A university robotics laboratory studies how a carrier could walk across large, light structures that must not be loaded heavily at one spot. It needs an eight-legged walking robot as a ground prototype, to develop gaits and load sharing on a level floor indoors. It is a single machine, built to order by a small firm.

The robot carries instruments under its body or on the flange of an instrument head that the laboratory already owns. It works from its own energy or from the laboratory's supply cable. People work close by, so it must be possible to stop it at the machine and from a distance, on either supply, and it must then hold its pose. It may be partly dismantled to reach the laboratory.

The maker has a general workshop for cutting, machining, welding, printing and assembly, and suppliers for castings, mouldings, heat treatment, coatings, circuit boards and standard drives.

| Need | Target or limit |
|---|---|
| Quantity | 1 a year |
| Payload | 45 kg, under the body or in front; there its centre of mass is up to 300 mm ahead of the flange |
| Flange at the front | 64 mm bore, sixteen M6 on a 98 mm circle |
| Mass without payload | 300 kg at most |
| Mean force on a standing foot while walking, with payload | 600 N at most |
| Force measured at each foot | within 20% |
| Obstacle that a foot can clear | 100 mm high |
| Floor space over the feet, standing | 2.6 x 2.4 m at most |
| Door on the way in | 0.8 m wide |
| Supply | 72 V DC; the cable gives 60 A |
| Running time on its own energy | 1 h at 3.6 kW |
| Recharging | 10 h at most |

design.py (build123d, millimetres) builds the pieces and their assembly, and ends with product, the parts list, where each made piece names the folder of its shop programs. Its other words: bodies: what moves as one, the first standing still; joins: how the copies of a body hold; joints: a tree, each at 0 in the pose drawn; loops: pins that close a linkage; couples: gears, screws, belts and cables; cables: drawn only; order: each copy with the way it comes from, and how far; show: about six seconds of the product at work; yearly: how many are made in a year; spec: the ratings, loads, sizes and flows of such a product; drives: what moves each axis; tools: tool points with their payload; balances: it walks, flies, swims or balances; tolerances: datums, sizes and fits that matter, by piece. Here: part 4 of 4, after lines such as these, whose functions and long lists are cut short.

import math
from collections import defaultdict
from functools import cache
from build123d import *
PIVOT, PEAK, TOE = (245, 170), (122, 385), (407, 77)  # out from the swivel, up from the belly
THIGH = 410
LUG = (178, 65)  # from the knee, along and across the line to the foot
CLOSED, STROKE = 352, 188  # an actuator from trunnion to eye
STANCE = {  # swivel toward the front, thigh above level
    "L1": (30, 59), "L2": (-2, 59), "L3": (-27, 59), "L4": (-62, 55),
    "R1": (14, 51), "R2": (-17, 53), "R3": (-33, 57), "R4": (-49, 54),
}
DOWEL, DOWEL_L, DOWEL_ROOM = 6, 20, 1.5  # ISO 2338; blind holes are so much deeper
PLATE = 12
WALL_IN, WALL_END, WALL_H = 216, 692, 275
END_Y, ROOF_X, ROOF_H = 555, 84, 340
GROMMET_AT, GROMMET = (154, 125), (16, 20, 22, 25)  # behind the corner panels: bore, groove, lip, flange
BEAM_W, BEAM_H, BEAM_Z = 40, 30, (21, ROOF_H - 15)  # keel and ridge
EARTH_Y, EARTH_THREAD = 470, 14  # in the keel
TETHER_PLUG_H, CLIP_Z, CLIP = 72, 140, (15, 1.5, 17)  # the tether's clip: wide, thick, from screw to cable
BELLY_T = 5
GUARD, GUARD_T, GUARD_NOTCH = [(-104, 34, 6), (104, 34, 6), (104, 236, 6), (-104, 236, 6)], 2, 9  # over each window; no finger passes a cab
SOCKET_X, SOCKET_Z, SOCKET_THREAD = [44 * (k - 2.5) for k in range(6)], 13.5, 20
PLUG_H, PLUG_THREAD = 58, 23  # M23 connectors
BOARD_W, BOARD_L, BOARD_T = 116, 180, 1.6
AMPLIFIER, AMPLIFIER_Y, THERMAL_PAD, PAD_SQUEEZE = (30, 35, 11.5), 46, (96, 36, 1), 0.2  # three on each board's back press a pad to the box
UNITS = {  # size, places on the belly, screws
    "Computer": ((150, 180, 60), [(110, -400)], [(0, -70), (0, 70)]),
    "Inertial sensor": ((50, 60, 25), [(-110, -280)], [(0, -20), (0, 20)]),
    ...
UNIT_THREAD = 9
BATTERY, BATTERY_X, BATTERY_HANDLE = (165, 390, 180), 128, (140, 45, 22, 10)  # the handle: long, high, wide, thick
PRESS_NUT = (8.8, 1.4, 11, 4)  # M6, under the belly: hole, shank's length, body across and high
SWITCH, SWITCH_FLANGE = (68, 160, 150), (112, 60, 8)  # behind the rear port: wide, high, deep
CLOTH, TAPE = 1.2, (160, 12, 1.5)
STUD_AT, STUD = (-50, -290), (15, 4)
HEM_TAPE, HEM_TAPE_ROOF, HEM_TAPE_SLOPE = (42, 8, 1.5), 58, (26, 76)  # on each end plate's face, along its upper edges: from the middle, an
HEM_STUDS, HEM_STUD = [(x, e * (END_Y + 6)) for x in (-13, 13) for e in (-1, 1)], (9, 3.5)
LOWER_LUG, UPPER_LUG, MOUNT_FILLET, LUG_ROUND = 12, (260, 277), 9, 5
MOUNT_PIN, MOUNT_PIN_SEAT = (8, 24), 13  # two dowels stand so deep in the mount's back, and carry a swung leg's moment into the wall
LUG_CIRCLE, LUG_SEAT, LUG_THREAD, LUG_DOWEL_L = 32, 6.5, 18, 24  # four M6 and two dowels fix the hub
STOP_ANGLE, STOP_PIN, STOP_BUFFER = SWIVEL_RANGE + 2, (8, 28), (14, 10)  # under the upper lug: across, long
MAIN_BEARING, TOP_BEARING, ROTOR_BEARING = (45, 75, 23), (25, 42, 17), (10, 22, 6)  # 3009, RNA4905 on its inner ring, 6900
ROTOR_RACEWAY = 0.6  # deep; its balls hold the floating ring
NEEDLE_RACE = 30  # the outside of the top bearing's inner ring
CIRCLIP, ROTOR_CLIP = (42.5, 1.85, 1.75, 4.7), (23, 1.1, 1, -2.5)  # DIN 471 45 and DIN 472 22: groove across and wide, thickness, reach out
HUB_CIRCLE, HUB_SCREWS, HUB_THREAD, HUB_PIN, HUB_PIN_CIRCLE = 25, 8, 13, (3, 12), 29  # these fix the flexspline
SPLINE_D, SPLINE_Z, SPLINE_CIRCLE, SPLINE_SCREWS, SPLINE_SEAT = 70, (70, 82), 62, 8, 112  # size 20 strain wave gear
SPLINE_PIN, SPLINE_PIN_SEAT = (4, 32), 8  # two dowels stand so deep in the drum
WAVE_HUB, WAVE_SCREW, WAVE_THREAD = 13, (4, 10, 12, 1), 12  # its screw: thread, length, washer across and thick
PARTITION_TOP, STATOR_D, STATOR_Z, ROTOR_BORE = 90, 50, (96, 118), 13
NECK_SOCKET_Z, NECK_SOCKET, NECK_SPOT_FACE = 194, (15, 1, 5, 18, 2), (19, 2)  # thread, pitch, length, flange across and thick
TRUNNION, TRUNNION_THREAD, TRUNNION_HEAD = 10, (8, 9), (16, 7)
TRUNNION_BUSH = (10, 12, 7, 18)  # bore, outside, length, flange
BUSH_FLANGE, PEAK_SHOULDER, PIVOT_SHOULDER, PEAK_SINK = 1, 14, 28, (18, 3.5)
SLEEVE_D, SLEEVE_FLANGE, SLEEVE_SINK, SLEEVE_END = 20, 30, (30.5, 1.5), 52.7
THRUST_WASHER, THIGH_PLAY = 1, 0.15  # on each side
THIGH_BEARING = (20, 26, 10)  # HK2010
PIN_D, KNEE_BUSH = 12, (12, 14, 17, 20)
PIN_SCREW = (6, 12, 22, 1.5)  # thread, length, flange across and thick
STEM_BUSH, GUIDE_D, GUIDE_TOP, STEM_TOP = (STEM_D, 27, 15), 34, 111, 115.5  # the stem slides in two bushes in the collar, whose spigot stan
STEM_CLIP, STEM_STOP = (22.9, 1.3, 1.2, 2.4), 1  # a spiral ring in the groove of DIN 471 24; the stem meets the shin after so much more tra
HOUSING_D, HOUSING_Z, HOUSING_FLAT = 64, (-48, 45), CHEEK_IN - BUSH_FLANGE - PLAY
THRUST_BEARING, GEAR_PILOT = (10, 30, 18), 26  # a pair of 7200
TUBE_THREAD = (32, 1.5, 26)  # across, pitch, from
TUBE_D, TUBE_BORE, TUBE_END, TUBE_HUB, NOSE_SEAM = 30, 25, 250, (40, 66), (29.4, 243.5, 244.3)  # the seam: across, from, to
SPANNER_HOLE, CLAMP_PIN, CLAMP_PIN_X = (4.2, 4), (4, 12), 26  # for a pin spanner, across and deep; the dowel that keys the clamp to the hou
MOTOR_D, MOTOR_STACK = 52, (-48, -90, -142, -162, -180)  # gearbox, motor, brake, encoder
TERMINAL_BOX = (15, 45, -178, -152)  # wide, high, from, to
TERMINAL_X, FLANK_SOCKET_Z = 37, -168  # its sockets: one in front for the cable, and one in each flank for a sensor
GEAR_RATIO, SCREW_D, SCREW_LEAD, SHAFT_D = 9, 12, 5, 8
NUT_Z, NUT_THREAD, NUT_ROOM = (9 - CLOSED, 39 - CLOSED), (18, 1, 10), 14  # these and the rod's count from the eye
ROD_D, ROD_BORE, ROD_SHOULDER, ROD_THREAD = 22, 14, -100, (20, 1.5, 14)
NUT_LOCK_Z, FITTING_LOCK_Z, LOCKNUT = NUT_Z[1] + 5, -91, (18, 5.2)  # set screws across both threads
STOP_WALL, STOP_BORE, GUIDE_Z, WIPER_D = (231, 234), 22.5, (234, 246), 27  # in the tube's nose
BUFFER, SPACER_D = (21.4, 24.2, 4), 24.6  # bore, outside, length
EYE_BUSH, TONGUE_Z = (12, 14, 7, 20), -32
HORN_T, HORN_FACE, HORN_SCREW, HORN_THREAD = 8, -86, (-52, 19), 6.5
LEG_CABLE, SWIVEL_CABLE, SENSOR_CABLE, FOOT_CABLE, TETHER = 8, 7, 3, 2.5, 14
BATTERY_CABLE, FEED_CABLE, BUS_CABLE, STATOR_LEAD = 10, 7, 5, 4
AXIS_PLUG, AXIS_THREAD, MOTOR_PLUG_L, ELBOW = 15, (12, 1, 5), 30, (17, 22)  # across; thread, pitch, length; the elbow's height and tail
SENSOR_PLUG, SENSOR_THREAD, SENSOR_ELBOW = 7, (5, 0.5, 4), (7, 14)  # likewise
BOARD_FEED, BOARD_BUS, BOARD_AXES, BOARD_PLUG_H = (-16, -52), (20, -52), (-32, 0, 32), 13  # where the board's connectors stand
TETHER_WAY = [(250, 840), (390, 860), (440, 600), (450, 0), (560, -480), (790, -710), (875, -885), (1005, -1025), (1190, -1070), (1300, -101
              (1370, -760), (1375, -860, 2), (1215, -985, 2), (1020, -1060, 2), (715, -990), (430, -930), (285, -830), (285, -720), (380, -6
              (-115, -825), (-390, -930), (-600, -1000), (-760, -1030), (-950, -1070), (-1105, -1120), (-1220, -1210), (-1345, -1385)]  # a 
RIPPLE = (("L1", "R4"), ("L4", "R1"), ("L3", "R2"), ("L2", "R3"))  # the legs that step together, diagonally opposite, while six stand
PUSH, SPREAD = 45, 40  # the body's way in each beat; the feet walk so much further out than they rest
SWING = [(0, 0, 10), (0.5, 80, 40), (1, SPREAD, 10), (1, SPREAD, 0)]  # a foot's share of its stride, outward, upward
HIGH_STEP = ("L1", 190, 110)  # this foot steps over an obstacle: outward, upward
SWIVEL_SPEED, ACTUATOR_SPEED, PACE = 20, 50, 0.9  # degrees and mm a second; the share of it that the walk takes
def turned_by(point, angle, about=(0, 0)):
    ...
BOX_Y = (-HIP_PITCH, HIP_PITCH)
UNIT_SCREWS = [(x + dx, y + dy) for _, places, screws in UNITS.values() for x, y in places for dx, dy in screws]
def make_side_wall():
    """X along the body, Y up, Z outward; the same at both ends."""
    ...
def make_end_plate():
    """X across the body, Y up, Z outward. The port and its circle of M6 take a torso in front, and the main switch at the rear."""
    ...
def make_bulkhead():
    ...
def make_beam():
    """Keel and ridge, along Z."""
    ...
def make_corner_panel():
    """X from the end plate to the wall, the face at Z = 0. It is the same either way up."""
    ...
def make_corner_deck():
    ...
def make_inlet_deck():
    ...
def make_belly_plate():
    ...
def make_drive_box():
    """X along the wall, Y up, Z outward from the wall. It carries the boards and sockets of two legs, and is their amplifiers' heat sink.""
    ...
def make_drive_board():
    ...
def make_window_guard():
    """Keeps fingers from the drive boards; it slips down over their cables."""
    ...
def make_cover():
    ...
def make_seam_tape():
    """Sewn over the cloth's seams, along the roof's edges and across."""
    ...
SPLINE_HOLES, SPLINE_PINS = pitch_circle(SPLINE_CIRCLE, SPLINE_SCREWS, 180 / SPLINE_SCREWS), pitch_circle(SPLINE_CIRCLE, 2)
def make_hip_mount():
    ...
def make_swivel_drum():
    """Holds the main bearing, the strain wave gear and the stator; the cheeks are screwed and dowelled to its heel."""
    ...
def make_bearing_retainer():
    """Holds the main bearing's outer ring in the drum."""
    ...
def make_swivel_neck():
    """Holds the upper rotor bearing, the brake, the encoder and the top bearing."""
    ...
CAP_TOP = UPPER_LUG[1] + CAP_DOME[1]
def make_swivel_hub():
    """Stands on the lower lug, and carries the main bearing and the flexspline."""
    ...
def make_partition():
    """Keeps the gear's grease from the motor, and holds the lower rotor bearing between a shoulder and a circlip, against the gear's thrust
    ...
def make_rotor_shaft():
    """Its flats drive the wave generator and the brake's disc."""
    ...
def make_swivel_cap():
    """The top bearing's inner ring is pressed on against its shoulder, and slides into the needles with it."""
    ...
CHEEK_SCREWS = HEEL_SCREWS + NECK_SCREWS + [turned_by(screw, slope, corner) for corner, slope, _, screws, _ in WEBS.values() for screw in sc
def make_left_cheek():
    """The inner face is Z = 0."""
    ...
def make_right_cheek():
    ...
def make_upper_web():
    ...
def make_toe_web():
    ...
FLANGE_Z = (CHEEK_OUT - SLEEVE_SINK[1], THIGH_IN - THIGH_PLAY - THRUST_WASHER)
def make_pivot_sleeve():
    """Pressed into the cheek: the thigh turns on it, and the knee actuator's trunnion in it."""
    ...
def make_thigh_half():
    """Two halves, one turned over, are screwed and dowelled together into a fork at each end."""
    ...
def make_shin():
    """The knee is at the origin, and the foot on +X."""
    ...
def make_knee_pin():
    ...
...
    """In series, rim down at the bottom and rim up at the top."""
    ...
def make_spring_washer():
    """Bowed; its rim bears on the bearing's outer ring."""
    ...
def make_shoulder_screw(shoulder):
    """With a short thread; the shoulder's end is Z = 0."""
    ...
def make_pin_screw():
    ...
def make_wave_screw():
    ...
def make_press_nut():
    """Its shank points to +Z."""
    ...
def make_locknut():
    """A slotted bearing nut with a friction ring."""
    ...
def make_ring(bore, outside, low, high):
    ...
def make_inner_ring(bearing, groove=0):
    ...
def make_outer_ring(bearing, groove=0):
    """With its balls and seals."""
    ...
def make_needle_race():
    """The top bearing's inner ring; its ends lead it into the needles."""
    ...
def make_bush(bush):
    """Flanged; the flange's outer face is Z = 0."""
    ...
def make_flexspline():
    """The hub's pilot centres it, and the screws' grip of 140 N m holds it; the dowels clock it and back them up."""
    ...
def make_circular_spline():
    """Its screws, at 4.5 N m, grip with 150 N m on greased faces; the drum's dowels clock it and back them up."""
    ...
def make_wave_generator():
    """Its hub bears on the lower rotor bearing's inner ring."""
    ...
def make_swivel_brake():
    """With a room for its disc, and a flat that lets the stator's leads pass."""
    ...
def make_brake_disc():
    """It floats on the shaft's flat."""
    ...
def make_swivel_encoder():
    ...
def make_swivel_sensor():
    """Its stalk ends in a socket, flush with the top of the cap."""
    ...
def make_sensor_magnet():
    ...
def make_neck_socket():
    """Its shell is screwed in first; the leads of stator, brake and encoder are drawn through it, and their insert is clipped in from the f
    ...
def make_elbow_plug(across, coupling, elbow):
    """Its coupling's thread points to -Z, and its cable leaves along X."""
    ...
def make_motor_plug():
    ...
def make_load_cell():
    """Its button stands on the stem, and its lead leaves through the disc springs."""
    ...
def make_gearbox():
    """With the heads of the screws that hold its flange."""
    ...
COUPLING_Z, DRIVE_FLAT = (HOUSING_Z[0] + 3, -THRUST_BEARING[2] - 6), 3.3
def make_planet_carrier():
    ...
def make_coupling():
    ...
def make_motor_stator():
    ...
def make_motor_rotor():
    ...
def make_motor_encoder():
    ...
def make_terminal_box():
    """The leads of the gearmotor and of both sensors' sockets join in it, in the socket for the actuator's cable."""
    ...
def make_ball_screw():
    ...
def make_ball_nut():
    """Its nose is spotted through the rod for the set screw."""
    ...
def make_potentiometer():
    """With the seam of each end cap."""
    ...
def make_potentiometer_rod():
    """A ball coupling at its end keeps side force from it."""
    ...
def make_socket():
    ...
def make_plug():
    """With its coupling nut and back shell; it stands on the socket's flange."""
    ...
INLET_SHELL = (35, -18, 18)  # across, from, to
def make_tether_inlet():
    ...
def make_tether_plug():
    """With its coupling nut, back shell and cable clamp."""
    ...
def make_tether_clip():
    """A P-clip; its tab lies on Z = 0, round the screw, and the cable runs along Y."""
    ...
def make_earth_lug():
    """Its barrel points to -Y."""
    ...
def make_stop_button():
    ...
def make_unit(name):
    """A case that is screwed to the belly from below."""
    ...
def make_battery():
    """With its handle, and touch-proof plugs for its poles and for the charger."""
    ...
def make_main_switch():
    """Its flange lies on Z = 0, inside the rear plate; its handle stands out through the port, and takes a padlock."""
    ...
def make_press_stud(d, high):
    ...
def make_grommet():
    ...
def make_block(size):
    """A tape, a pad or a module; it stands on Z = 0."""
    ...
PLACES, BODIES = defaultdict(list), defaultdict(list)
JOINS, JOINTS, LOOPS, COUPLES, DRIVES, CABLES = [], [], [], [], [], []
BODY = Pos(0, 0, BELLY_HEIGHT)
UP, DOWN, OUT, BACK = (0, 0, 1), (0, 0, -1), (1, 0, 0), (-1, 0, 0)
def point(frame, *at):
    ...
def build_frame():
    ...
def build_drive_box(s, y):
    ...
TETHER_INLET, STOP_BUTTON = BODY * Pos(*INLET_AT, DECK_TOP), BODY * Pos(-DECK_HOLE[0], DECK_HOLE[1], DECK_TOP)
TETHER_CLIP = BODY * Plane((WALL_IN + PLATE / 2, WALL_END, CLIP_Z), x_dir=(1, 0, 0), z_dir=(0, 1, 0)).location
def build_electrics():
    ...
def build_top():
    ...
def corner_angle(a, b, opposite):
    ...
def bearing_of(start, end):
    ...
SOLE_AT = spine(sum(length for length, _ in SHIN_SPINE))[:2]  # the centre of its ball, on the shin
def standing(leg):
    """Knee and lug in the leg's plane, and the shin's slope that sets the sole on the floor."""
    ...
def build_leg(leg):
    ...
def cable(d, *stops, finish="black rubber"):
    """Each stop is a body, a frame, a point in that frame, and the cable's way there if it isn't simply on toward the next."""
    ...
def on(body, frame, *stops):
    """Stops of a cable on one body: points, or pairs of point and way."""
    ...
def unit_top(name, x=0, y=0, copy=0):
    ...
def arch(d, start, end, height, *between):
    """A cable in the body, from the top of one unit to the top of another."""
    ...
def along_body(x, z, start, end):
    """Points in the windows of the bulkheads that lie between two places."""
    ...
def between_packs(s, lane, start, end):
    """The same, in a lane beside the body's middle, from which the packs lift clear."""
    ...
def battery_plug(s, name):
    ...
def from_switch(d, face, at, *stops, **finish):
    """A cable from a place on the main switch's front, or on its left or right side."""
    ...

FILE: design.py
def wire_body():
    # Battery or tether, main switch, both contactors, power unit; the other pole goes from the switch straight to the power unit.
    arch(BATTERY_CABLE, battery_plug(-1, "front"), battery_plug(1, "front"), 292)
    for s in (-1, 1):
        from_switch(BATTERY_CABLE, s, (25, 62), ((s * 100, 350, 222), (0.2 * s, -1, 0)), *along_body(s * BATTERY_X, 232, END_Y, 0), (battery_plug(s, "rear"), DOWN))
    cable(TETHER, *on("frame", TETHER_INLET, ((0, 0, INLET_SHELL[1]), DOWN)),
          *on("frame", BODY, ((164, END_Y + 40, 180), DOWN), ((GROMMET_AT[0], END_Y - PLATE, GROMMET_AT[1]), (0, -1, 0)), ((SWITCH[0] / 2, 470, GROMMET_AT[1]), BACK)))
    from_switch(BATTERY_CABLE, "front", (22, 20), (120, 305, 150), (unit_top("Contactor", 20), DOWN))
    arch(BATTERY_CABLE, unit_top("Contactor", -20), unit_top("Contactor", 20, 0, 1), 95)
    arch(BATTERY_CABLE, unit_top("Contactor", -20, 0, 1), unit_top("Power unit", 55, -80), 125)
    from_switch(BATTERY_CABLE, "front", (-22, -10), (unit_top("Power unit", 55, -25), DOWN))
    # The charger, from the switch's outlet that is live on the tether only, and from it to each pack.
    from_switch(FEED_CABLE, 1, (115, -55), (unit_top("Charger", -40, 58), DOWN))
    for s in (-1, 1):
        x, _, _ = plug = battery_plug(s, "charge")
        arch(BUS_CABLE, unit_top("Charger", 15 + 20 * s, -60), plug, 0, ((75 + 85 * s, 320, 250 - 20 * s), (0.5 * (s - 1), -1, 0.3)), *along_body(x, 236 - 10 * s, END_Y, 0))
    # The converters' own fused lead, from ahead of the contactors; precharge across the second contactor; the chopper on the drives' side.
    from_switch(BUS_CABLE, -1, (25, -25), (unit_top("Power unit", 35, 73), DOWN))
    for s in (-1, 1):
        arch(SENSOR_CABLE, unit_top("Precharge unit", 20 * s), unit_top("Contactor", 20 * s, 14, 1), 85)
    arch(FEED_CABLE, unit_top("Power unit", 55, -55), unit_top("Brake chopper", -55, -20), 0, *between_packs(1, 0, END_Y, -END_Y))
    # The tether's earth, and the insulation monitor between both poles and the frame.
    barrel = ((0, EARTH_Y - 20, BEAM_Z[0] + BEAM_H / 2 + 4), (0, 1, 0))
    from_switch(BUS_CABLE, "front", (0, -68), ((0, 372, 61), DOWN), ((0, 395, 40), (0, 1, 0)), barrel, finish="green plastic")
    cable(SENSOR_CABLE, *on("frame", BODY, (unit_top("Insulation monitor", -18), UP), (110, 362, 66), (30, 372, 52), (7, 410, 42), barrel), finish="green plastic")
    from_switch(SENSOR_CABLE, "front", (25, -35), (110, 355, 100), (unit_top("Insulation monitor", 0, 10), DOWN))
    # The stop circuit.
    arch(BUS_CABLE, unit_top("Power unit", -20, 95), unit_top("Stop receiver", -20), 110)
    for k, end in enumerate((unit_top("Contactor", 0, 18), unit_top("Contactor", 0, 18, 1), unit_top("Precharge unit", 0, 10), unit_top("Insulation monitor", 18))):
        arch(SENSOR_CABLE, unit_top("Stop receiver", 10 * k + 10), end, 0, (-62 + 4 * k, 455, 98), (-56 + 4 * k, 385, 100), (20, 345 + 5 * k, 102))
    cable(BUS_CABLE, *on("frame", STOP_BUTTON, ((0, 0, -30), DOWN)),
          *on("frame", BODY, ((-164, END_Y + 30, 165), DOWN), ((-GROMMET_AT[0], END_Y - 6, GROMMET_AT[1]), (0, -1, 0)), (unit_top("Stop receiver", -40, -10), DOWN)))
    arch(BUS_CABLE, unit_top("Power unit", 30, -70), unit_top("Computer", -55, 70), 0, *between_packs(-1, 0, END_Y, -END_Y))
    arch(BUS_CABLE, unit_top("Computer", -55, 40), unit_top("Inertial sensor"), 130)
    arch(BUS_CABLE, unit_top("Computer", -55, -20), unit_top("Radio", 20), 130)
    # The leg monitor: four CAN lines, 24 V, and both stop lines there and back.
    arch(LEG_CABLE, unit_top("Computer", -55, -70), unit_top("Leg monitor", 30), 140)
    for n, board in enumerate(PLACES["Drive board"]):
        x, y, _ = point(board, 0, 0, 0)
        s, row = math.copysign(1, x), n % 4
        for d, (u, v), unit, lane in ((FEED_CABLE, BOARD_FEED, unit_top("Power unit", 25 * s - 20, 20 * row - 20), 1), (BUS_CABLE, BOARD_BUS, unit_top("Computer", 25 * s + 20, 20 * row - 30), 3)):
            _, plug_y, plug_z = point(BODY.inverse() * board, u, v, 0)
            crossing = between_packs(s, lane + n % 2, unit[1], y) or [((unit[0] + s * 190) / 2, (unit[1] + plug_y) / 2, 255 + 10 * row)]
            cable(d, *on("frame", BODY, (unit, UP), *crossing, ((s * 191, plug_y, 160), DOWN), ((s * 191, plug_y, plug_z + 23), DOWN), ((s * (WALL_IN - GUARD_T), plug_y, plug_z), (s, 0, 0))),
                  *on("frame", board, ((u, v, BOARD_T + BOARD_PLUG_H), DOWN)))
        sockets = sorted(PLACES["Socket"], key=lambda socket: (socket.position - board.position).length)[:3]
        for u in BOARD_AXES:
            socket = sockets.pop(min(range(len(sockets)), key=lambda k: (board.inverse() * sockets[k]).position.X))
            cable(LEG_CABLE, *on("frame", board, ((u, BOARD_L / 2, BOARD_T + 4), (0, 1, 0))), *on("frame", socket, ((0, 0, -14), UP)))
    floor = [(x, y, TETHER / 2 + (TETHER if over else 0)) for x, y, *over in TETHER_WAY]
    in_clip = [((-CLIP[2], y, TETHER / 2 + CLIP[1]), (0, 1, 0)) for y in (-60, CLIP[0])]
    cable(TETHER, *on("frame", TETHER_INLET, ((0, 0, TETHER_PLUG_H), UP), ((10, 54, TETHER_PLUG_H + 55), (0.2, 1, 0)), ((21, 108, TETHER_PLUG_H), DOWN)),
          *on("frame", TETHER_CLIP, *in_clip), *on("frame", Location(), *floor))


ORDER = [*build_frame(), *[s for side in (-1, 1) for y in BOX_Y for s in build_drive_box(side, y)], *[s for leg in STANCE for s in build_leg(leg)], *build_electrics(), *build_top()]
wire_body()


def axes_for(leg, ahead, out, up):
    """Swivel and both actuators, counted from the stance, for a foot so far ahead of its place, outward and raised."""
    swivel, (knee_at, lug_at, drop) = STANCE[leg][0], standing(leg)
    reach, height = turned_by(SOLE_AT, -drop, knee_at)
    plan = turned_by((reach + out, 0), swivel, (0, ahead))
    foot = (math.hypot(*plan), height + up)
    knee = turned_by((THIGH, 0), bearing_of(PIVOT, foot) + corner_angle(THIGH, math.dist(PIVOT, foot), math.hypot(*SOLE_AT)), PIVOT)
    lug = turned_by(LUG, bearing_of(knee, foot) - bearing_of((0, 0), SOLE_AT), knee)
    return {f"{leg} swivel": bearing_of((0, 0), plan) - swivel, f"{leg} lift actuator": math.dist(PEAK, knee) - math.dist(PEAK, knee_at), f"{leg} knee actuator": math.dist(PIVOT, lug) - math.dist(PIVOT, lug_at)}


def footfalls():
    """In each beat two feet rise, swing ahead and set down. As they swing, the six that stand push the body on: all go back by the same straight line."""
    down, stride = dict.fromkeys(STANCE, (0, 0, 0)), PUSH * (len(RIPPLE) - 1)
    for pair in RIPPLE:
        for share, *clear in SWING:
            feet = {leg: (ahead - share * PUSH, out, 0) for leg, (ahead, out, _) in down.items()}
            feet |= {leg: (down[leg][0] + share * stride, *(HIGH_STEP[1:] if leg == HIGH_STEP[0] and 0 < share < 1 else clear)) for leg in pair}
            yield feet
        down = feet


def gait():
    """Each move takes the time that its slowest drive needs."""
    before = defaultdict(float)
    for feet in footfalls():
        move = {joint: round(value, 2) for leg, foot in feet.items() for joint, value in axes_for(leg, *foot).items()}
        seconds = max(abs(value - before[joint]) / (SWIVEL_SPEED if "swivel" in joint else ACTUATOR_SPEED) for joint, value in move.items())
        yield {"move": move, "seconds": round(seconds / PACE, 2), "steady": True}
        before = move


if __name__ == "__main__":
    assembly = Compound(children=[
        *[at * make_side_wall() for at in PLACES["Side wall"]],  # Side wall
        *[at * make_end_plate() for at in PLACES["End plate"]],  # End plate
        *[at * make_bulkhead() for at in PLACES["Bulkhead"]],  # Bulkhead
        *[at * make_beam() for at in PLACES["Beam"]],  # Beam
        *[at * make_corner_panel() for at in PLACES["Corner panel"]],  # Corner panel
        *[at * make_corner_deck() for at in PLACES["Corner deck"]],  # Corner deck
        *[at * make_inlet_deck() for at in PLACES["Inlet deck"]],  # Inlet deck
        *[at * make_belly_plate() for at in PLACES["Belly plate"]],  # Belly plate
        *[at * make_drive_box() for at in PLACES["Drive box"]],  # Drive box
        *[at * make_drive_board() for at in PLACES["Drive board"]],  # Drive board
        *[at * make_window_guard() for at in PLACES["Window guard"]],  # Window guard
        *[at * make_cover() for at in PLACES["Cover"]],  # Cover
        *[at * make_hip_mount() for at in PLACES["Hip mount"]],  # Hip mount
        *[at * make_swivel_drum() for at in PLACES["Swivel drum"]],  # Swivel drum
        *[at * make_bearing_retainer() for at in PLACES["Bearing retainer"]],  # Bearing retainer
        *[at * make_swivel_neck() for at in PLACES["Swivel neck"]],  # Swivel neck
        *[at * make_swivel_hub() for at in PLACES["Swivel hub"]],  # Swivel hub
        *[at * make_partition() for at in PLACES["Partition"]],  # Partition
        *[at * make_rotor_shaft() for at in PLACES["Rotor shaft"]],  # Rotor shaft
        *[at * make_swivel_cap() for at in PLACES["Swivel cap"]],  # Swivel cap
        *[at * make_left_cheek() for at in PLACES["Left cheek"]],  # Left cheek
        *[at * make_right_cheek() for at in PLACES["Right cheek"]],  # Right cheek
        *[at * make_upper_web() for at in PLACES["Upper web"]],  # Upper web
        *[at * make_toe_web() for at in PLACES["Toe web"]],  # Toe web
        *[at * make_pivot_sleeve() for at in PLACES["Pivot sleeve"]],  # Pivot sleeve
        *[at * make_thigh_half() for at in PLACES["Thigh half"]],  # Thigh half
        *[at * make_shin() for at in PLACES["Shin"]],  # Shin
        *[at * make_knee_pin() for at in PLACES["Knee pin"]],  # Knee pin
        *[at * make_lug_pin() for at in PLACES["Lug pin"]],  # Lug pin
        *[at * make_foot() for at in PLACES["Foot"]],  # Foot
        *[at * make_ankle_collar() for at in PLACES["Ankle collar"]],  # Ankle collar
        *[at * make_sole() for at in PLACES["Sole"]],  # Sole
        *[at * make_actuator_housing() for at in PLACES["Actuator housing"]],  # Actuator housing
        *[at * make_actuator_tube() for at in PLACES["Actuator tube"]],  # Actuator tube
        *[at * make_rod() for at in PLACES["Rod"]],  # Rod
        *[at * make_stroke_spacer() for at in PLACES["Stroke spacer"]],  # Stroke spacer
        *[at * make_rod_fitting() for at in PLACES["Rod fitting"]],  # Rod fitting
        *[at * make_sensor_horn() for at in PLACES["Sensor horn"]],  # Sensor horn
        *[at * make_sensor_clamp() for at in PLACES["Sensor clamp"]],  # Sensor clamp
        *[at * make_tube_sleeve() for at in PLACES["Tube sleeve"]],  # Tube sleeve
        *[at * make_ring(31, STATOR_D - 0.06, *STATOR_Z) for at in PLACES["Swivel stator"]],  # Swivel stator
        *[at * make_ring(ROTOR_BORE, 30, STATOR_Z[0] + 2, STATOR_Z[1] - 2) for at in PLACES["Swivel rotor"]],  # Swivel rotor

        *[at * make_circular_spline() for at in PLACES["Circular spline"]],  # Circular spline
        *[at * make_flexspline() for at in PLACES["Flexspline"]],  # Flexspline
        *[at * make_wave_generator() for at in PLACES["Wave generator"]],  # Wave generator
        *[at * make_swivel_brake() for at in PLACES["Swivel brake"]],  # Swivel brake
        *[at * make_brake_disc() for at in PLACES["Brake disc"]],  # Brake disc
        *[at * make_swivel_encoder() for at in PLACES["Swivel encoder"]],  # Swivel encoder
        *[at * make_swivel_sensor() for at in PLACES["Swivel sensor"]],  # Swivel sensor
        *[at * make_sensor_magnet() for at in PLACES["Sensor magnet"]],  # Sensor magnet
        *[at * make_neck_socket() for at in PLACES["Neck socket"]],  # Neck socket
        *[at * make_elbow_plug(AXIS_PLUG, AXIS_THREAD, ELBOW) for at in PLACES["Neck plug"]],  # Neck plug
        *[at * make_motor_plug() for at in PLACES["Motor plug"]],  # Motor plug
        *[at * make_elbow_plug(SENSOR_PLUG, SENSOR_THREAD, SENSOR_ELBOW) for at in PLACES["Sensor plug"]],  # Sensor plug
        *[at * make_inner_ring(MAIN_BEARING) for at in PLACES["Main bearing inner ring"]],  # Main bearing inner ring
        *[at * make_outer_ring(MAIN_BEARING) for at in PLACES["Main bearing outer ring"]],  # Main bearing outer ring
        *[at * make_needle_race() for at in PLACES["Top bearing inner ring"]],  # Top bearing inner ring
        *[at * make_ring(NEEDLE_RACE + 0.04, TOP_BEARING[1], 0, TOP_BEARING[2]) for at in PLACES["Top bearing outer ring"]],  # Top bearing outer ring
        *[at * make_inner_ring(ROTOR_BEARING, ROTOR_RACEWAY) for at in PLACES["Rotor bearing inner ring"]],  # Rotor bearing inner ring
        *[at * make_outer_ring(ROTOR_BEARING, ROTOR_RACEWAY) for at in PLACES["Rotor bearing outer ring"]],  # Rotor bearing outer ring
        *[at * make_circlip(CIRCLIP) for at in PLACES["Circlip"]],  # Circlip
        *[at * make_circlip(ROTOR_CLIP) for at in PLACES["Rotor circlip"]],  # Rotor circlip
        *[at * make_ring(STEM_CLIP[0], STEM_CLIP[0] + 2 * STEM_CLIP[3], 0, STEM_CLIP[2]) for at in PLACES["Stem ring"]],  # Stem ring
        *[at * make_spring_washer() for at in PLACES["Spring washer"]],  # Spring washer
        *[at * make_dowel(*HUB_PIN) for at in PLACES["Dowel 3x12"]],  # Dowel 3x12
        *[at * make_dowel(*CLAMP_PIN) for at in PLACES["Dowel 4x12"]],  # Dowel 4x12
        *[at * make_dowel(*SPLINE_PIN) for at in PLACES["Dowel 4x32"]],  # Dowel 4x32
        *[at * make_dowel(DOWEL, DOWEL_L) for at in PLACES["Dowel 6x20"]],  # Dowel 6x20
        *[at * make_dowel(*MOUNT_PIN) for at in PLACES["Dowel 8x24"]],  # Dowel 8x24
        *[at * make_dowel(DOWEL, LUG_DOWEL_L, 4) for at in PLACES["Pull dowel 6x24"]],  # Pull dowel 6x24
        *[at * make_dowel(*STOP_PIN) for at in PLACES["Stop pin"]],  # Stop pin
        *[at * make_ring(STOP_PIN[0] - 0.2, STOP_BUFFER[0], UPPER_LUG[0] - STOP_BUFFER[1], UPPER_LUG[0]) for at in PLACES["Stop buffer"]],  # Stop buffer
        *[at * make_bush(TRUNNION_BUSH) for at in PLACES["Trunnion bush"]],  # Trunnion bush
        *[at * make_bush(KNEE_BUSH) for at in PLACES["Knee bush"]],  # Knee bush
        *[at * make_bush(EYE_BUSH) for at in PLACES["Eye bush"]],  # Eye bush
        *[at * make_ring(*STEM_BUSH[:2], 0, STEM_BUSH[2]) for at in PLACES["Stem bush"]],  # Stem bush
        *[at * make_ring(THIGH_BEARING[0] + 0.2, SLEEVE_FLANGE, FLANGE_Z[1], FLANGE_Z[1] + THRUST_WASHER) for at in PLACES["Thrust washer"]],  # Thrust washer
        *[at * make_ring(*THIGH_BEARING[:2], 0, THIGH_BEARING[2]) for at in PLACES["Thigh bearing"]],  # Thigh bearing
        *[at * make_shoulder_screw(PEAK_SHOULDER) for at in PLACES["Peak screw"]],  # Peak screw
        *[at * make_shoulder_screw(PIVOT_SHOULDER) for at in PLACES["Pivot screw"]],  # Pivot screw
        *[at * make_pin_screw() for at in PLACES["Pin screw"]],  # Pin screw
        *[at * make_wave_screw() for at in PLACES["Wave screw"]],  # Wave screw
        *[at * make_load_cell() for at in PLACES["Load cell"]],  # Load cell
        *[at * make_disc_springs() for at in PLACES["Disc springs"]],  # Disc springs
        *[at * make_gearbox() for at in PLACES["Gearbox"]],  # Gearbox
        *[at * make_planet_carrier() for at in PLACES["Planet carrier"]],  # Planet carrier
        *[at * make_motor_stator() for at in PLACES["Motor stator"]],  # Motor stator
        *[at * make_motor_rotor() for at in PLACES["Motor rotor"]],  # Motor rotor
        *[at * make_ring(6.4, 48, MOTOR_STACK[3], MOTOR_STACK[2]) for at in PLACES["Motor brake"]],  # Motor brake
        *[at * make_motor_encoder() for at in PLACES["Motor encoder"]],  # Motor encoder
        *[at * make_terminal_box() for at in PLACES["Terminal box"]],  # Terminal box
        *[at * make_coupling() for at in PLACES["Coupling"]],  # Coupling
        *[at * make_ball_screw() for at in PLACES["Ball screw"]],  # Ball screw
        *[at * make_ball_nut() for at in PLACES["Ball nut"]],  # Ball nut
        *[at * make_ring(SCREW_D - 0.3, 21, 3, NUT_Z[0] + CLOSED) for at in PLACES["Rear buffer"]],  # Rear buffer
        *[at * make_inner_ring(THRUST_BEARING) for at in PLACES["Thrust bearing inner ring"]],  # Thrust bearing inner ring
        *[at * make_outer_ring(THRUST_BEARING) for at in PLACES["Thrust bearing outer ring"]],  # Thrust bearing outer ring
        *[at * make_locknut() for at in PLACES["Locknut"]],  # Locknut
        *[at * make_ring(*BUFFER[:2], 0, BUFFER[2]) for at in PLACES["Front buffer"]],  # Front buffer
        *[at * make_ring(ROD_D, TUBE_BORE, *GUIDE_Z) for at in PLACES["Rod bush"]],  # Rod bush
        *[at * make_ring(ROD_D, WIPER_D, GUIDE_Z[1], TUBE_END) for at in PLACES["Wiper"]],  # Wiper
        *[at * make_potentiometer() for at in PLACES["Potentiometer"]],  # Potentiometer
        *[at * make_potentiometer_rod() for at in PLACES["Potentiometer rod"]],  # Potentiometer rod
        *[at * make_socket() for at in PLACES["Socket"]],  # Socket
        *[at * make_plug() for at in PLACES["Plug"]],  # Plug
        *[at * make_tether_inlet() for at in PLACES["Tether inlet"]],  # Tether inlet
        *[at * make_tether_plug() for at in PLACES["Tether plug"]],  # Tether plug
        *[at * make_tether_clip() for at in PLACES["Tether clip"]],  # Tether clip
        *[at * make_earth_lug() for at in PLACES["Earth lug"]],  # Earth lug
        *[at * make_stop_button() for at in PLACES["Stop button"]],  # Stop button
        *[at * make_grommet() for at in PLACES["Grommet"]],  # Grommet
        *[at * make_press_stud(*STUD) for at in PLACES["Press stud"]],  # Press stud
        *[at * make_press_stud(*HEM_STUD) for at in PLACES["Hem stud"]],  # Hem stud
        *[at * make_block(TAPE) for at in PLACES["Hook-and-loop tape"]],  # Hook-and-loop tape
        *[at * make_block(HEM_TAPE) for at in PLACES["Hem tape"]],  # Hem tape
        *[at * make_seam_tape() for at in PLACES["Seam tape"]],  # Seam tape
        *[at * make_block(AMPLIFIER) for at in PLACES["Servo amplifier"]],  # Servo amplifier
        *[at * make_block(THERMAL_PAD) for at in PLACES["Thermal pad"]],  # Thermal pad
        *[at * make_battery() for at in PLACES["Battery"]],  # Battery
        *[at * make_press_nut() for at in PLACES["Press nut M6"]],  # Press nut M6
        *[at * make_unit("Charger") for at in PLACES["Charger"]],  # Charger
        *[at * make_main_switch() for at in PLACES["Main switch"]],  # Main switch
        *[at * make_unit("Computer") for at in PLACES["Computer"]],  # Computer
        *[at * make_unit("Inertial sensor") for at in PLACES["Inertial sensor"]],  # Inertial sensor
        *[at * make_unit("Radio") for at in PLACES["Radio"]],  # Radio
        *[at * make_unit("Leg monitor") for at in PLACES["Leg monitor"]],  # Leg monitor
        *[at * make_unit("Power unit") for at in PLACES["Power unit"]],  # Power unit
        *[at * make_unit("Contactor") for at in PLACES["Contactor"]],  # Contactor
        *[at * make_unit("Precharge unit") for at in PLACES["Precharge unit"]],  # Precharge unit
        *[at * make_unit("Brake chopper") for at in PLACES["Brake chopper"]],  # Brake chopper
        *[at * make_unit("Insulation monitor") for at in PLACES["Insulation monitor"]],  # Insulation monitor
        *[at * make_unit("Stop receiver") for at in PLACES["Stop receiver"]],  # Stop receiver
        *[at * make_cap_screw(3, 6) for at in PLACES["Screw M3x6"]],  # Screw M3x6
        *[at * make_cap_screw(3, 12) for at in PLACES["Screw M3x12"]],  # Screw M3x12
        *[at * make_cap_screw(3, 30) for at in PLACES["Screw M3x30"]],  # Screw M3x30
        *[at * make_cap_screw(4, 12) for at in PLACES["Screw M4x12"]],  # Screw M4x12
        *[at * make_cap_screw(4, 12) for at in PLACES["Earth screw M4x12"]],  # Earth screw M4x12
        *[at * make_cap_screw(4, 16) for at in PLACES["Screw M4x16"]],  # Screw M4x16
        *[at * make_cap_screw(4, 25) for at in PLACES["Screw M4x25"]],  # Screw M4x25
        *[at * make_cap_screw(4, 25) for at in PLACES["Collar screw M4x25, thread lock"]],  # Collar screw M4x25, thread lock
        *[at * make_cap_screw(4, 40) for at in PLACES["Screw M4x40, 12.9, thread lock"]],  # Screw M4x40, 12.9, thread lock
        *[at * make_cap_screw(4, 60) for at in PLACES["Screw M4x60"]],  # Screw M4x60
        *[at * make_cap_screw(5, 16) for at in PLACES["Screw M5x16, 12.9, thread lock"]],  # Screw M5x16, 12.9, thread lock
        *[at * make_cap_screw(5, 20) for at in PLACES["Screw M5x20"]],  # Screw M5x20
        *[at * make_cap_screw(6, 20) for at in PLACES["Screw M6x20"]],  # Screw M6x20
        *[at * make_cap_screw(6, 20) for at in PLACES["Screw M6x20, 12.9, thread lock"]],  # Screw M6x20, 12.9, thread lock
        *[at * make_cap_screw(6, 25) for at in PLACES["Screw M6x25"]],  # Screw M6x25
        *[at * make_cap_screw(8, 25) for at in PLACES["Screw M8x25"]],  # Screw M8x25
        *[at * make_sunk_screw(4, 12) for at in PLACES["Countersunk screw M4x12, thread lock"]],  # Countersunk screw M4x12, thread lock
        *[at * make_sunk_screw(5, 12) for at in PLACES["Countersunk screw M5x12"]],  # Countersunk screw M5x12
        *[at * make_sunk_screw(6, 25) for at in PLACES["Countersunk screw M6x25"]],  # Countersunk screw M6x25
        *[at * make_set_screw(3, 3) for at in PLACES["Set screw M3x3, thread lock"]],  # Set screw M3x3, thread lock
        *[at * make_set_screw(4, 5) for at in PLACES["Set screw M4x5, thread lock"]],  # Set screw M4x5, thread lock
    ])

GOLD, CLEAR = "#d08a10 anodised aluminium", "anodised aluminium"
AL_6061, AL_7075 = "aluminium 6061-T6", "aluminium 7075-T6"
SWIVEL_MOTOR = "frameless brushless motor 50 x 22, 72 V 150 W, 0.5 N m"
SWIVEL_BRAKE = "spring-applied brake 0.5 N m, 24 V 5 W, with incremental encoder"
STRAIN_WAVE = "strain wave reducer size 20, 160:1"
GEARMOTOR = "brushless motor 72 V 200 W with planetary gearbox 9:1, brake 0.5 N m 24 V, encoder and terminal box"
AXIS_PINS = "19 pins, 125 V 5 A, each phase on two, keyed"
BALL_SCREW = "ball screw 12x5 with cylindrical nut and end buffer"
POTENTIOMETER = "linear potentiometer 10 k, 200 mm stroke, with ball coupling"
PITCH = {3: 0.5, 4: 0.7, 5: 0.8}


def thread(male, d, pitch, start, end, at=(0, 0), axis="Z"):
    k = "XYZ".index(axis)
    ends = [[*at[:k], v, *at[k:]] for v in (start, end)]
    return {"male": male, "d": d, "pitch": pitch, "from": ends[0], "to": ends[1]}


def coupling(male, size, face=0, at=(0, 0)):
    """The thread of a plug or its socket, from a face that looks up."""
    d, pitch, length = size
    return thread(male, d, pitch, face, face - length - (not male), at)


def tapped_holes(d, points, start, end):
    return [thread(False, d, PITCH[d], start, end, at) for at in points]


PIECES = {
    "Side wall": {"folder": "side_wall", "material": AL_6061, "finish": GOLD},
    "End plate": {"folder": "end_plate", "material": AL_6061, "finish": GOLD},
    "Bulkhead": {"folder": "bulkhead", "material": AL_6061, "finish": GOLD},
    "Beam": {"folder": "beam", "material": AL_6061, "finish": GOLD},
    "Corner panel": {"folder": "corner_panel", "material": AL_6061, "finish": GOLD},
    "Corner deck": {"folder": "corner_deck", "material": AL_6061, "finish": GOLD},
    "Inlet deck": {"folder": "inlet_deck", "material": AL_6061, "finish": GOLD},
    "Belly plate": {"folder": "belly_plate", "material": AL_6061, "finish": GOLD},
    "Drive box": {"folder": "drive_box", "material": AL_6061, "finish": GOLD},
    "Drive board": {"folder": "drive_board", "material": "FR4", "finish": "green plastic"},
    "Window guard": {"folder": "window_guard", "material": AL_6061, "finish": CLEAR},
    "Cover": {"folder": "cover", "material": "fabric", "finish": "white fabric"},
    "Hip mount": {"folder": "hip_mount", "material": AL_7075, "finish": GOLD},
    "Swivel drum": {"folder": "swivel_drum", "material": AL_7075, "finish": GOLD},
    "Bearing retainer": {"folder": "bearing_retainer", "material": AL_6061, "finish": GOLD},
    "Swivel neck": {"folder": "swivel_neck", "material": AL_7075, "finish": GOLD},
    "Swivel hub": {"folder": "swivel_hub", "material": AL_7075, "finish": CLEAR},
    "Partition": {"folder": "partition", "material": AL_6061, "finish": CLEAR},
    "Rotor shaft": {"folder": "rotor_shaft", "material": "stainless steel 303", "finish": "stainless steel"},
    "Swivel cap": {"folder": "swivel_cap", "material": AL_7075, "finish": GOLD},
    "Left cheek": {"folder": "left_cheek", "material": AL_7075, "finish": GOLD},
    "Right cheek": {"folder": "right_cheek", "material": AL_7075, "finish": GOLD},
    "Upper web": {"folder": "upper_web", "material": AL_7075, "finish": GOLD},
    "Toe web": {"folder": "toe_web", "material": AL_7075, "finish": GOLD},
    "Pivot sleeve": {"folder": "pivot_sleeve", "material": "bearing steel 100Cr6", "finish": "blackened steel"},
    "Thigh half": {"folder": "thigh_half", "material": AL_7075, "finish": GOLD},
    "Shin": {"folder": "shin", "material": AL_7075, "finish": GOLD},
    "Knee pin": {"folder": "knee_pin", "material": "alloy steel 42CrMo4", "finish": "blackened steel"},
    "Lug pin": {"folder": "lug_pin", "material": "stainless steel 303", "finish": "stainless steel"},
    "Foot": {"folder": "foot", "material": AL_7075, "finish": GOLD},
    "Ankle collar": {"folder": "ankle_collar", "material": AL_7075, "finish": GOLD},
    "Sole": {"folder": "sole", "material": "rubber NR", "finish": "grey rubber"},
    "Actuator housing": {"folder": "actuator_housing", "material": AL_7075, "finish": CLEAR, "threads": [thread(False, *TUBE_THREAD[:2], HOUSING_Z[1], TUBE_THREAD[2] - 4)]},
    "Actuator tube": {"folder": "actuator_tube", "material": AL_6061, "finish": CLEAR, "threads": [thread(True, *TUBE_THREAD, TUBE_RELIEF[1])]},
    "Rod": {"folder": "rod", "material": "alloy steel 42CrMo4", "finish": "blackened steel", "threads": [thread(True, *ROD_THREAD[:2], ROD_END, ROD_RELIEF[1])]},
    "Stroke spacer": {"folder": "stroke_spacer", "material": AL_7075, "finish": CLEAR},
    "Rod fitting": {"folder": "rod_fitting", "material": AL_7075, "finish": GOLD, "threads": [thread(False, *ROD_THREAD[:2], ROD_SHOULDER, ROD_END + 2)]},
    "Sensor horn": {"folder": "sensor_horn", "material": AL_7075, "finish": GOLD},
    "Sensor clamp": {"folder": "sensor_clamp", "material": AL_6061, "finish": CLEAR},
    "Tube sleeve": {"folder": "tube_sleeve", "material": "felt", "finish": "white fabric"},
    "Swivel stator": {"bought": SWIVEL_MOTOR, "finish": "copper", "grams": 135},
    "Swivel rotor": {"bought": SWIVEL_MOTOR, "finish": "steel", "grams": 70},
    "Circular spline": {"bought": STRAIN_WAVE, "finish": "steel", "grams": 140, "threads": tapped_holes(4, SPLINE_HOLES, *SPLINE_Z[::-1])},
    "Flexspline": {"bought": STRAIN_WAVE, "finish": "steel", "grams": 70},
    "Wave generator": {"bought": STRAIN_WAVE, "finish": "steel", "grams": 90},
    "Swivel brake": {"bought": SWIVEL_BRAKE, "finish": "blackened steel", "grams": 110},
    "Brake disc": {"bought": SWIVEL_BRAKE, "finish": "steel", "grams": 15},
    "Swivel encoder": {"bought": SWIVEL_BRAKE, "finish": "black plastic", "grams": 15},
    "Swivel sensor": {"bought": "absolute magnetic encoder 14 bit, 16 x 13.5 on a stalk with M5 socket, 5 V", "finish": "black plastic", "grams": 8, "threads": [coupling(False, SENSOR_THREAD, CAP_TOP)]},
    "Sensor magnet": {"bought": "diametric magnet in a 40 x 8 holder", "finish": "steel", "grams": 18},
    "Neck socket": {"bought": f"miniature panel socket M15x1 with clip-in insert, {AXIS_PINS}", "finish": "black anodised aluminium", "grams": 6,
                    "threads": [coupling(True, NECK_SOCKET[:3]), coupling(False, AXIS_THREAD, NECK_SOCKET[4])]},
    "Neck plug": {"bought": f"miniature elbow plug with coupling screw, {AXIS_PINS}", "finish": "black plastic", "grams": 12, "threads": [coupling(True, AXIS_THREAD)]},
    "Motor plug": {"bought": f"miniature cable plug with coupling screw, {AXIS_PINS}", "finish": "black plastic", "grams": 12, "threads": [coupling(True, AXIS_THREAD)]},
    "Sensor plug": {"bought": "M5 elbow plug, 4 pins, keyed, for wiring on", "finish": "black plastic", "grams": 2, "threads": [coupling(True, SENSOR_THREAD)]},
    "Main bearing inner ring": {"bought": "double-row angular contact ball bearing 3009 2RS 45x75x23", "finish": "steel", "grams": 125},
    "Main bearing outer ring": {"bought": "double-row angular contact ball bearing 3009 2RS 45x75x23", "finish": "steel", "grams": 225},
    "Top bearing inner ring": {"bought": "needle bearing inner ring IR 25x30x17", "finish": "steel", "grams": 27},
    "Top bearing outer ring": {"bought": "needle roller bearing without inner ring RNA4905 2RS 30x42x17", "finish": "steel", "grams": 62},
    "Rotor bearing inner ring": {"bought": "BEARING 6900"},
    "Rotor bearing outer ring": {"bought": "BEARING 6900"},
    "Circlip": {"bought": "circlip DIN 471 45x1.75", "material": "spring steel", "finish": "blackened steel", "grams": 7, "flexible": True},
    "Rotor circlip": {"bought": "circlip DIN 472 22x1", "material": "spring steel", "finish": "blackened steel", "grams": 1, "flexible": True},
    "Stem ring": {"bought": "two-turn spiral retaining ring 24x1.2, for the groove of DIN 471", "material": "spring steel", "finish": "blackened steel", "grams": 2, "flexible": True},
    "Spring washer": {"bought": "bearing preload spring washer 18x21.6x0.3, free height 2.5", "material": "spring steel", "finish": "steel", "grams": 0.3, "flexible": True},
    "Dowel 3x12": {"bought": "ISO2338 3x12"},
    "Dowel 4x12": {"bought": "ISO2338 4x12"},
    "Dowel 4x32": {"bought": "hardened dowel ISO 8734 4x32", "finish": "steel", "grams": 3},
    "Dowel 6x20": {"bought": "ISO2338 6x20"},
    "Dowel 8x24": {"bought": "ISO2338 8x24"},
    "Pull dowel 6x24": {"bought": "hardened dowel with M4 pulling thread ISO 8735 6x24", "finish": "steel", "grams": 4},
    "Stop pin": {"bought": "hardened dowel ISO 8734 8x28", "finish": "steel", "grams": 11},
    "Stop buffer": {"bought": "polyurethane buffer sleeve 8x14x10", "finish": "black rubber", "grams": 1},
    "Trunnion bush": {"bought": "flanged plain bush 10x12x7, PTFE-lined bronze", "finish": "bronze", "grams": 3},
    "Knee bush": {"bought": "flanged plain bush 12x14x17, PTFE-lined bronze", "finish": "bronze", "grams": 7},
    "Eye bush": {"bought": "flanged plain bush 12x14x7, PTFE-lined bronze", "finish": "bronze", "grams": 3},
    "Stem bush": {"bought": "plain bush 24x27x15, PTFE-lined bronze", "finish": "bronze", "grams": 14},
    "Thrust washer": {"bought": "polymer thrust washer 20x30x1", "finish": "grey plastic", "grams": 1},
    "Thigh bearing": {"bought": "needle roller bearing HK2010 20x26x10", "finish": "steel", "grams": 12},
    "Peak screw": {"bought": "short-thread shoulder screw 10x14, M8x9, 12.9, thread lock", "finish": "blackened steel", "grams": 22, "threads": [thread(True, TRUNNION_THREAD[0], 1.25, 0, -TRUNNION_THREAD[1])]},
    "Pivot screw": {"bought": "short-thread shoulder screw 10x28, M8x9, 12.9, thread lock", "finish": "blackened steel", "grams": 31, "threads": [thread(True, TRUNNION_THREAD[0], 1.25, 0, -TRUNNION_THREAD[1])]},
    "Pin screw": {"bought": "button head screw M6x12 with captive 22 mm washer, stainless, thread lock", "finish": "stainless steel", "grams": 9, "threads": [thread(True, PIN_SCREW[0], 1, 0, -PIN_SCREW[1])]},
    "Wave screw": {"bought": "socket screw M4x10 with captive 12 mm washer, thread lock", "finish": "blackened steel", "grams": 3, "threads": [thread(True, WAVE_SCREW[0], PITCH[4], 0, WAVE_SCREW[3] - WAVE_SCREW[1])]},
    "Load cell": {"bought": "button load cell 20 x 7, 2 kN, with axial lead", "finish": "stainless steel", "grams": 15},
    "Disc springs": {"bought": "stack of 4 disc springs DIN 2093 A20 in series, free height 6.2", "material": "spring steel", "finish": "blackened steel", "grams": 8},
    "Gearbox": {"bought": GEARMOTOR, "finish": "stainless steel", "grams": 330, "threads": tapped_holes(4, GEAR_HOLES, MOTOR_STACK[0], MOTOR_STACK[0] - 10)},
    "Planet carrier": {"bought": GEARMOTOR, "finish": "steel", "grams": 190},
    "Motor stator": {"bought": GEARMOTOR, "finish": "stainless steel", "grams": 480},
    "Motor rotor": {"bought": GEARMOTOR, "finish": "steel", "grams": 170},
    "Motor brake": {"bought": GEARMOTOR, "finish": "blackened steel", "grams": 190},
    "Motor encoder": {"bought": GEARMOTOR, "finish": "white plastic", "grams": 40},
    "Terminal box": {"bought": GEARMOTOR, "finish": "black plastic", "grams": 20,
                     "threads": [coupling(False, AXIS_THREAD, TERMINAL_BOX[3], (TERMINAL_X, 0)),
                                 *[thread(False, *SENSOR_THREAD[:2], s * TERMINAL_BOX[0] / 2, s * (TERMINAL_BOX[0] / 2 - SENSOR_THREAD[2] - 1), (TERMINAL_X - 1, FLANK_SOCKET_Z), "Y") for s in (-1, 1)]]},
    "Coupling": {"bought": "Oldham coupling 22 x 21, D bores 8, 4 N m", "finish": "aluminium", "grams": 22},
    "Ball screw": {"bought": BALL_SCREW, "finish": "steel", "grams": 225, "threads": [thread(True, THRUST_BEARING[0], 0.75, COUPLING_Z[1], -THRUST_BEARING[2])]},
    "Ball nut": {"bought": BALL_SCREW, "finish": "steel", "grams": 90, "threads": [thread(True, *NUT_THREAD[:2], NUT_Z[1], NUT_Z[1] + NUT_THREAD[2])]},
    "Rear buffer": {"bought": BALL_SCREW, "finish": "black rubber", "grams": 2},
    "Thrust bearing inner ring": {"bought": "paired angular contact ball bearings 7200 DB 10x30x18", "finish": "steel", "grams": 20},
    "Thrust bearing outer ring": {"bought": "paired angular contact ball bearings 7200 DB 10x30x18", "finish": "steel", "grams": 44},
    "Locknut": {"bought": "self-locking bearing nut M10x0.75, 18 x 5.2", "finish": "steel", "grams": 6, "threads": [thread(False, THRUST_BEARING[0], 0.75, 0, LOCKNUT[1])]},
    "Front buffer": {"bought": "polyurethane buffer ring 21.4x24.2x4", "finish": "black rubber", "grams": 1},
    "Rod bush": {"bought": "plain bush 22x25x12, PTFE-lined bronze", "finish": "bronze", "grams": 10},
    "Wiper": {"bought": "rod wiper seal 22x27x4, NBR in a press-in case", "finish": "black rubber", "grams": 1},
    "Potentiometer": {"bought": POTENTIOMETER, "finish": "black plastic", "grams": 70},
    "Potentiometer rod": {"bought": POTENTIOMETER, "finish": "stainless steel", "grams": 22, "threads": [thread(True, 3, 0.5, HORN_FACE, HORN_FACE + 4.5)]},
    "Socket": {"bought": "M23 panel socket with M20 panel thread, 19 pins, 125 V, 3 x 10 A and 16 x 8 A; a box's six are keyed differently", "finish": "black plastic", "grams": 25,
               "threads": [thread(True, SOCKET_THREAD, 1.5, 0, -14), thread(True, PLUG_THREAD, 1, 3, 13)]},
    "Plug": {"bought": "M23 cable plug, 19 pins, 125 V, 3 x 10 A and 16 x 8 A, keyed as its socket", "finish": "black plastic", "grams": 45, "threads": [thread(False, PLUG_THREAD, 1, 3, 13)]},
    "Tether inlet": {"bought": "square flange power inlet, shell size 22, 2 poles and earth, 250 V 60 A", "finish": "black anodised aluminium", "grams": 60, "threads": [thread(True, INLET_SHELL[0], 1.41, 7, INLET_SHELL[2])]},
    "Tether plug": {"bought": "power plug, shell size 22, 2 poles and earth, touch-proof, 250 V 60 A, with clamp for 14 mm cable", "finish": "black anodised aluminium", "grams": 130,
                    "threads": [thread(False, INLET_SHELL[0], 1.41, 7, INLET_SHELL[2])]},
    "Tether clip": {"bought": "rubber-lined steel P-clip 14 x 15", "finish": "stainless steel", "grams": 9},
    "Earth lug": {"bought": "toothed ring terminal M4 for 6 mm2", "finish": "tin", "grams": 2},
    "Stop button": {"bought": "emergency stop button M20, 2 NC contacts, 24 V 3 A", "finish": "red plastic", "grams": 45, "threads": [thread(True, SOCKET_THREAD, 1.5, 0, -30)]},
    "Grommet": {"bought": "rubber grommet 16 x 20 for 4 mm plate", "finish": "black rubber", "grams": 1},
    "Press stud": {"bought": "stick-on press stud 15 mm", "finish": "blackened steel", "grams": 2},
    "Hem stud": {"bought": "stick-on press stud 9 mm", "finish": "blackened steel", "grams": 1},
    "Hook-and-loop tape": {"bought": "self-adhesive hook-and-loop tape 12 x 160", "finish": "white fabric", "grams": 2},
    "Hem tape": {"bought": "self-adhesive hook-and-loop tape 8 x 42", "finish": "white fabric", "grams": 0.5},
    "Seam tape": {"bought": "cotton seam tape 8 mm, by the metre", "material": "fabric", "finish": "#e4e2dc fabric", "grams": 8},
    "Servo amplifier": {"bought": "servo amplifier module 200 V 10 A, 30 x 35 x 11.5, with cooling face and two 24 V safe-torque-off inputs, 3 W of loss", "finish": "aluminium", "grams": 22},
    "Thermal pad": {"bought": "soft thermal pad 96 x 36 x 1, 3 W/mK, self-adhesive", "material": "silicone", "finish": "grey rubber", "grams": 9},
    "Battery": {"bought": "lithium-ion battery 36 V 65 Ah with protection, 80 A fuse, thermistor, handle, touch-proof plugs and charge plug", "finish": "black plastic", "grams": 21000},
    "Press nut M6": {"bought": "self-clinching nut M6 for an 8.8 hole", "finish": "stainless steel", "grams": 3, "threads": [thread(False, 6, 1, PRESS_NUT[1], -PRESS_NUT[3])]},
    "Charger": {"bought": "enclosed lithium-ion charger, 60 to 90 V DC in, two isolated outlets of 42 V 8 A, cooled through its base", "finish": "aluminium", "grams": 1700,
                "threads": tapped_holes(5, UNITS["Charger"][2], 0, UNIT_THREAD)},
    "Computer": {"bought": "embedded computer 24 V 30 W with Ethernet and 4 CAN ports", "finish": "aluminium", "grams": 1500, "threads": tapped_holes(5, UNITS["Computer"][2], 0, UNIT_THREAD)},
    "Inertial sensor": {"bought": "inertial measurement unit 5 V 1 W", "finish": "blue plastic", "grams": 90, "threads": tapped_holes(5, UNITS["Inertial sensor"][2], 0, UNIT_THREAD)},
    "Radio": {"bought": "radio modem 12 V 5 W with built-in antenna", "finish": "grey plastic", "grams": 250, "threads": tapped_holes(5, UNITS["Radio"][2], 0, UNIT_THREAD)},
    "Leg monitor": {"bought": "programmable safety controller 24 V 4 W with 4 CAN ports and two safe contacts", "finish": "yellow plastic", "grams": 350, "threads": tapped_holes(5, UNITS["Leg monitor"][2], 0, UNIT_THREAD)},
    "Main switch": {"bought": "enclosed lockable changeover switch 1-0-2, 2 poles, 125 V DC 100 A, with fuses of 60 A at the second inlet, 10 A at a control outlet and 15 A at an outlet of position 2",
                    "finish": "black plastic", "grams": 1400},
    "Power unit": {"bought": "enclosed power distribution unit 72 V 80 A with 9 DC fuses of 15 A and converters with an inlet of their own for 24 V 15 A, 12 V 2 A and 5 V 3 A", "finish": "aluminium", "grams": 2800, "threads": tapped_holes(5, UNITS["Power unit"][2], 0, UNIT_THREAD)},
    "Contactor": {"bought": "DC contactor 100 V 150 A with mirror contact and terminal cover, coil 24 V 2 W with suppressor", "finish": "black plastic", "grams": 430, "threads": tapped_holes(5, UNITS["Contactor"][2], 0, UNIT_THREAD)},
    "Precharge unit": {"bought": "precharge unit 100 V: relay with 24 V coil, and resistor 10 ohm 50 W", "finish": "aluminium", "grams": 150, "threads": tapped_holes(5, UNITS["Precharge unit"][2], 0, UNIT_THREAD)},
    "Brake chopper": {"bought": "brake chopper with resistor, on at 88 V, 300 W lasting, 1200 W peak", "finish": "aluminium", "grams": 900, "threads": tapped_holes(5, UNITS["Brake chopper"][2], 0, UNIT_THREAD)},
    "Insulation monitor": {"bought": "insulation monitor for 24 to 120 V DC with alarm contact, 1 W", "finish": "grey plastic", "grams": 150, "threads": tapped_holes(5, UNITS["Insulation monitor"][2], 0, UNIT_THREAD)},
    "Stop receiver": {"bought": "radio emergency stop receiver with safety relay, 24 V 2 W", "finish": "yellow plastic", "grams": 260, "threads": tapped_holes(5, UNITS["Stop receiver"][2], 0, UNIT_THREAD)},
    "Screw M3x6": {"bought": "ISO4762 M3x6", "finish": "stainless steel"},
    "Screw M3x12": {"bought": "ISO4762 M3x12", "finish": "stainless steel"},
    "Screw M3x30": {"bought": "ISO4762 M3x30", "finish": "stainless steel"},
    "Screw M4x12": {"bought": "ISO4762 M4x12", "finish": "stainless steel"},
    "Earth screw M4x12": {"bought": "ISO4762 M4x12", "finish": "stainless steel"},
    "Screw M4x16": {"bought": "ISO4762 M4x16", "finish": "stainless steel"},
    "Screw M4x25": {"bought": "ISO4762 M4x25", "finish": "stainless steel"},
    "Collar screw M4x25, thread lock": {"bought": "ISO4762 M4x25", "finish": "blackened steel"},
    "Screw M4x40, 12.9, thread lock": {"bought": "ISO4762 M4x40", "finish": "blackened steel"},
    "Screw M4x60": {"bought": "ISO4762 M4x60", "finish": "stainless steel"},
    "Screw M5x16, 12.9, thread lock": {"bought": "ISO4762 M5x16", "finish": "blackened steel"},
    "Screw M5x20": {"bought": "ISO4762 M5x20", "finish": "stainless steel"},
    "Screw M6x20": {"bought": "ISO4762 M6x20", "finish": "stainless steel"},
    "Screw M6x20, 12.9, thread lock": {"bought": "ISO4762 M6x20", "finish": "blackened steel"},
    "Screw M6x25": {"bought": "ISO4762 M6x25", "finish": "stainless steel"},
    "Screw M8x25": {"bought": "ISO4762 M8x25", "finish": "stainless steel"},
    "Countersunk screw M4x12, thread lock": {"bought": "ISO10642 M4x12", "finish": "stainless steel"},
    "Countersunk screw M5x12": {"bought": "ISO10642 M5x12", "finish": "stainless steel"},
    "Countersunk screw M6x25": {"bought": "ISO10642 M6x25", "finish": "stainless steel"},
    "Set screw M3x3, thread lock": {"bought": "ISO4026 M3x3"},
    "Set screw M4x5, thread lock": {"bought": "ISO4026 M4x5"},
}

product = {
    "name": "Eight-legged walking robot",
    "yearly": 1,  # a research prototype
    "pieces": PIECES, "bodies": BODIES, "joins": JOINS, "joints": JOINTS, "loops": LOOPS, "couples": COUPLES, "drives": DRIVES, "order": ORDER,
    "balances": True,

    # Dowel holes take their last cut through both pieces, once these are screwed together; the cheeks are held in line by a bar through their trunnion bores.
    # Each hip mount is reamed through its wall before the frame is built, and goes back to the same place.
    "tolerances": {"together": [["Corner panel", "Side wall"], ["Corner panel", "End plate"], ["Swivel hub", "Hip mount"], ["Hip mount", "Side wall"],
                                *[[cheek, piece] for cheek in ("Left cheek", "Right cheek") for piece in ("Swivel drum", "Swivel neck")]]},
    "tools": [{"on": "Belly plate-1", "at": point(BODY, 0, 0, -BELLY_T), "payload_kg": 45}],
    # Rails
    #   72 V (84 when full), 80 A: two 36 V packs in series, each with its fuse, or the tether (2 x 10 mm2 and earth, fused 60 A). The main switch takes one or neither, with both poles.
    #     From it the live pole goes through both contactors to the power unit, and by a 15 A fuse to each drive board and to the brake chopper, which holds the rail under 88 V.
    #   2 x 42 V, 8 A: the charger, on a 7 mm lead from the main switch's 15 A outlet, which is live on the tether only, while the packs are off the rail; a 5 mm lead to each pack's charge plug.
    #   24 V, 15 A: the power unit's converter, on a 5 mm lead of its own from the main switch's 10 A fuse, ahead of the contactors; for the computer, the leg monitor, the stop receiver, the coils, and the two stop lines in each CAN cable.
    #   12 V, 2 A for the radio and 5 V, 3 A for the inertial sensor: the power unit, by way of the computer.
    #   24 V, 0.8 A for a leg's three brakes of 0.2 A, and 5 V, 1 A for its logic, encoders and sensors: the two converters on its drive board, from the 72 V feed.
    # Each leg has one drive board with three servo amplifiers of 10 A (the motors draw 6 A at peak) and three brake switches, and one feed and one CAN cable. Axis cables have 3 x 0.75 mm2 for the phases.
    #   Swivel motor, brake and encoder: first amplifier, 7 mm cable to the neck's socket. Absolute sensor in the cap: the same amplifier, 3 mm lead with a plug.
    #   Lift motor, brake and encoder: second amplifier, 7 mm cable in a woven aramid sleeve to the socket of the upper actuator's terminal box. Its potentiometer: 3 mm lead to a socket in that box, and the amplifier's analogue input.
    #   Knee motor, brake, encoder and potentiometer: third amplifier, likewise. Load cell in the foot: 2.5 mm lead to the other socket in the knee's terminal box, and the board's bridge amplifier.
    # To start, the safety relay in the stop receiver reads both mirror contacts, closes the first contactor and the precharge relay, and half a second later the second contactor.
    # The stop button, the radio stop and the insulation monitor drop all three coils and both stop lines, on battery and on tether. The lines leave the safety relay's two pulse-tested 24 V outputs, pass
    # through the power unit, the computer and the leg monitor's two contacts, and each feeds one safe-torque-off input of every amplifier (5 mA each, 0.13 A a line). Both together close the brakes' return; without either, the brakes fall in.
    # The frame is bonded to the tether's earth at the keel. There is no fan: the amplifiers are cooled by the drive boxes, and the charger by the belly.
    "cables": CABLES,
    "show": list(gait()),
    "spec": {"grams": 280000, "volts": 72, "watts": 3600, "run_hours": 1},
}
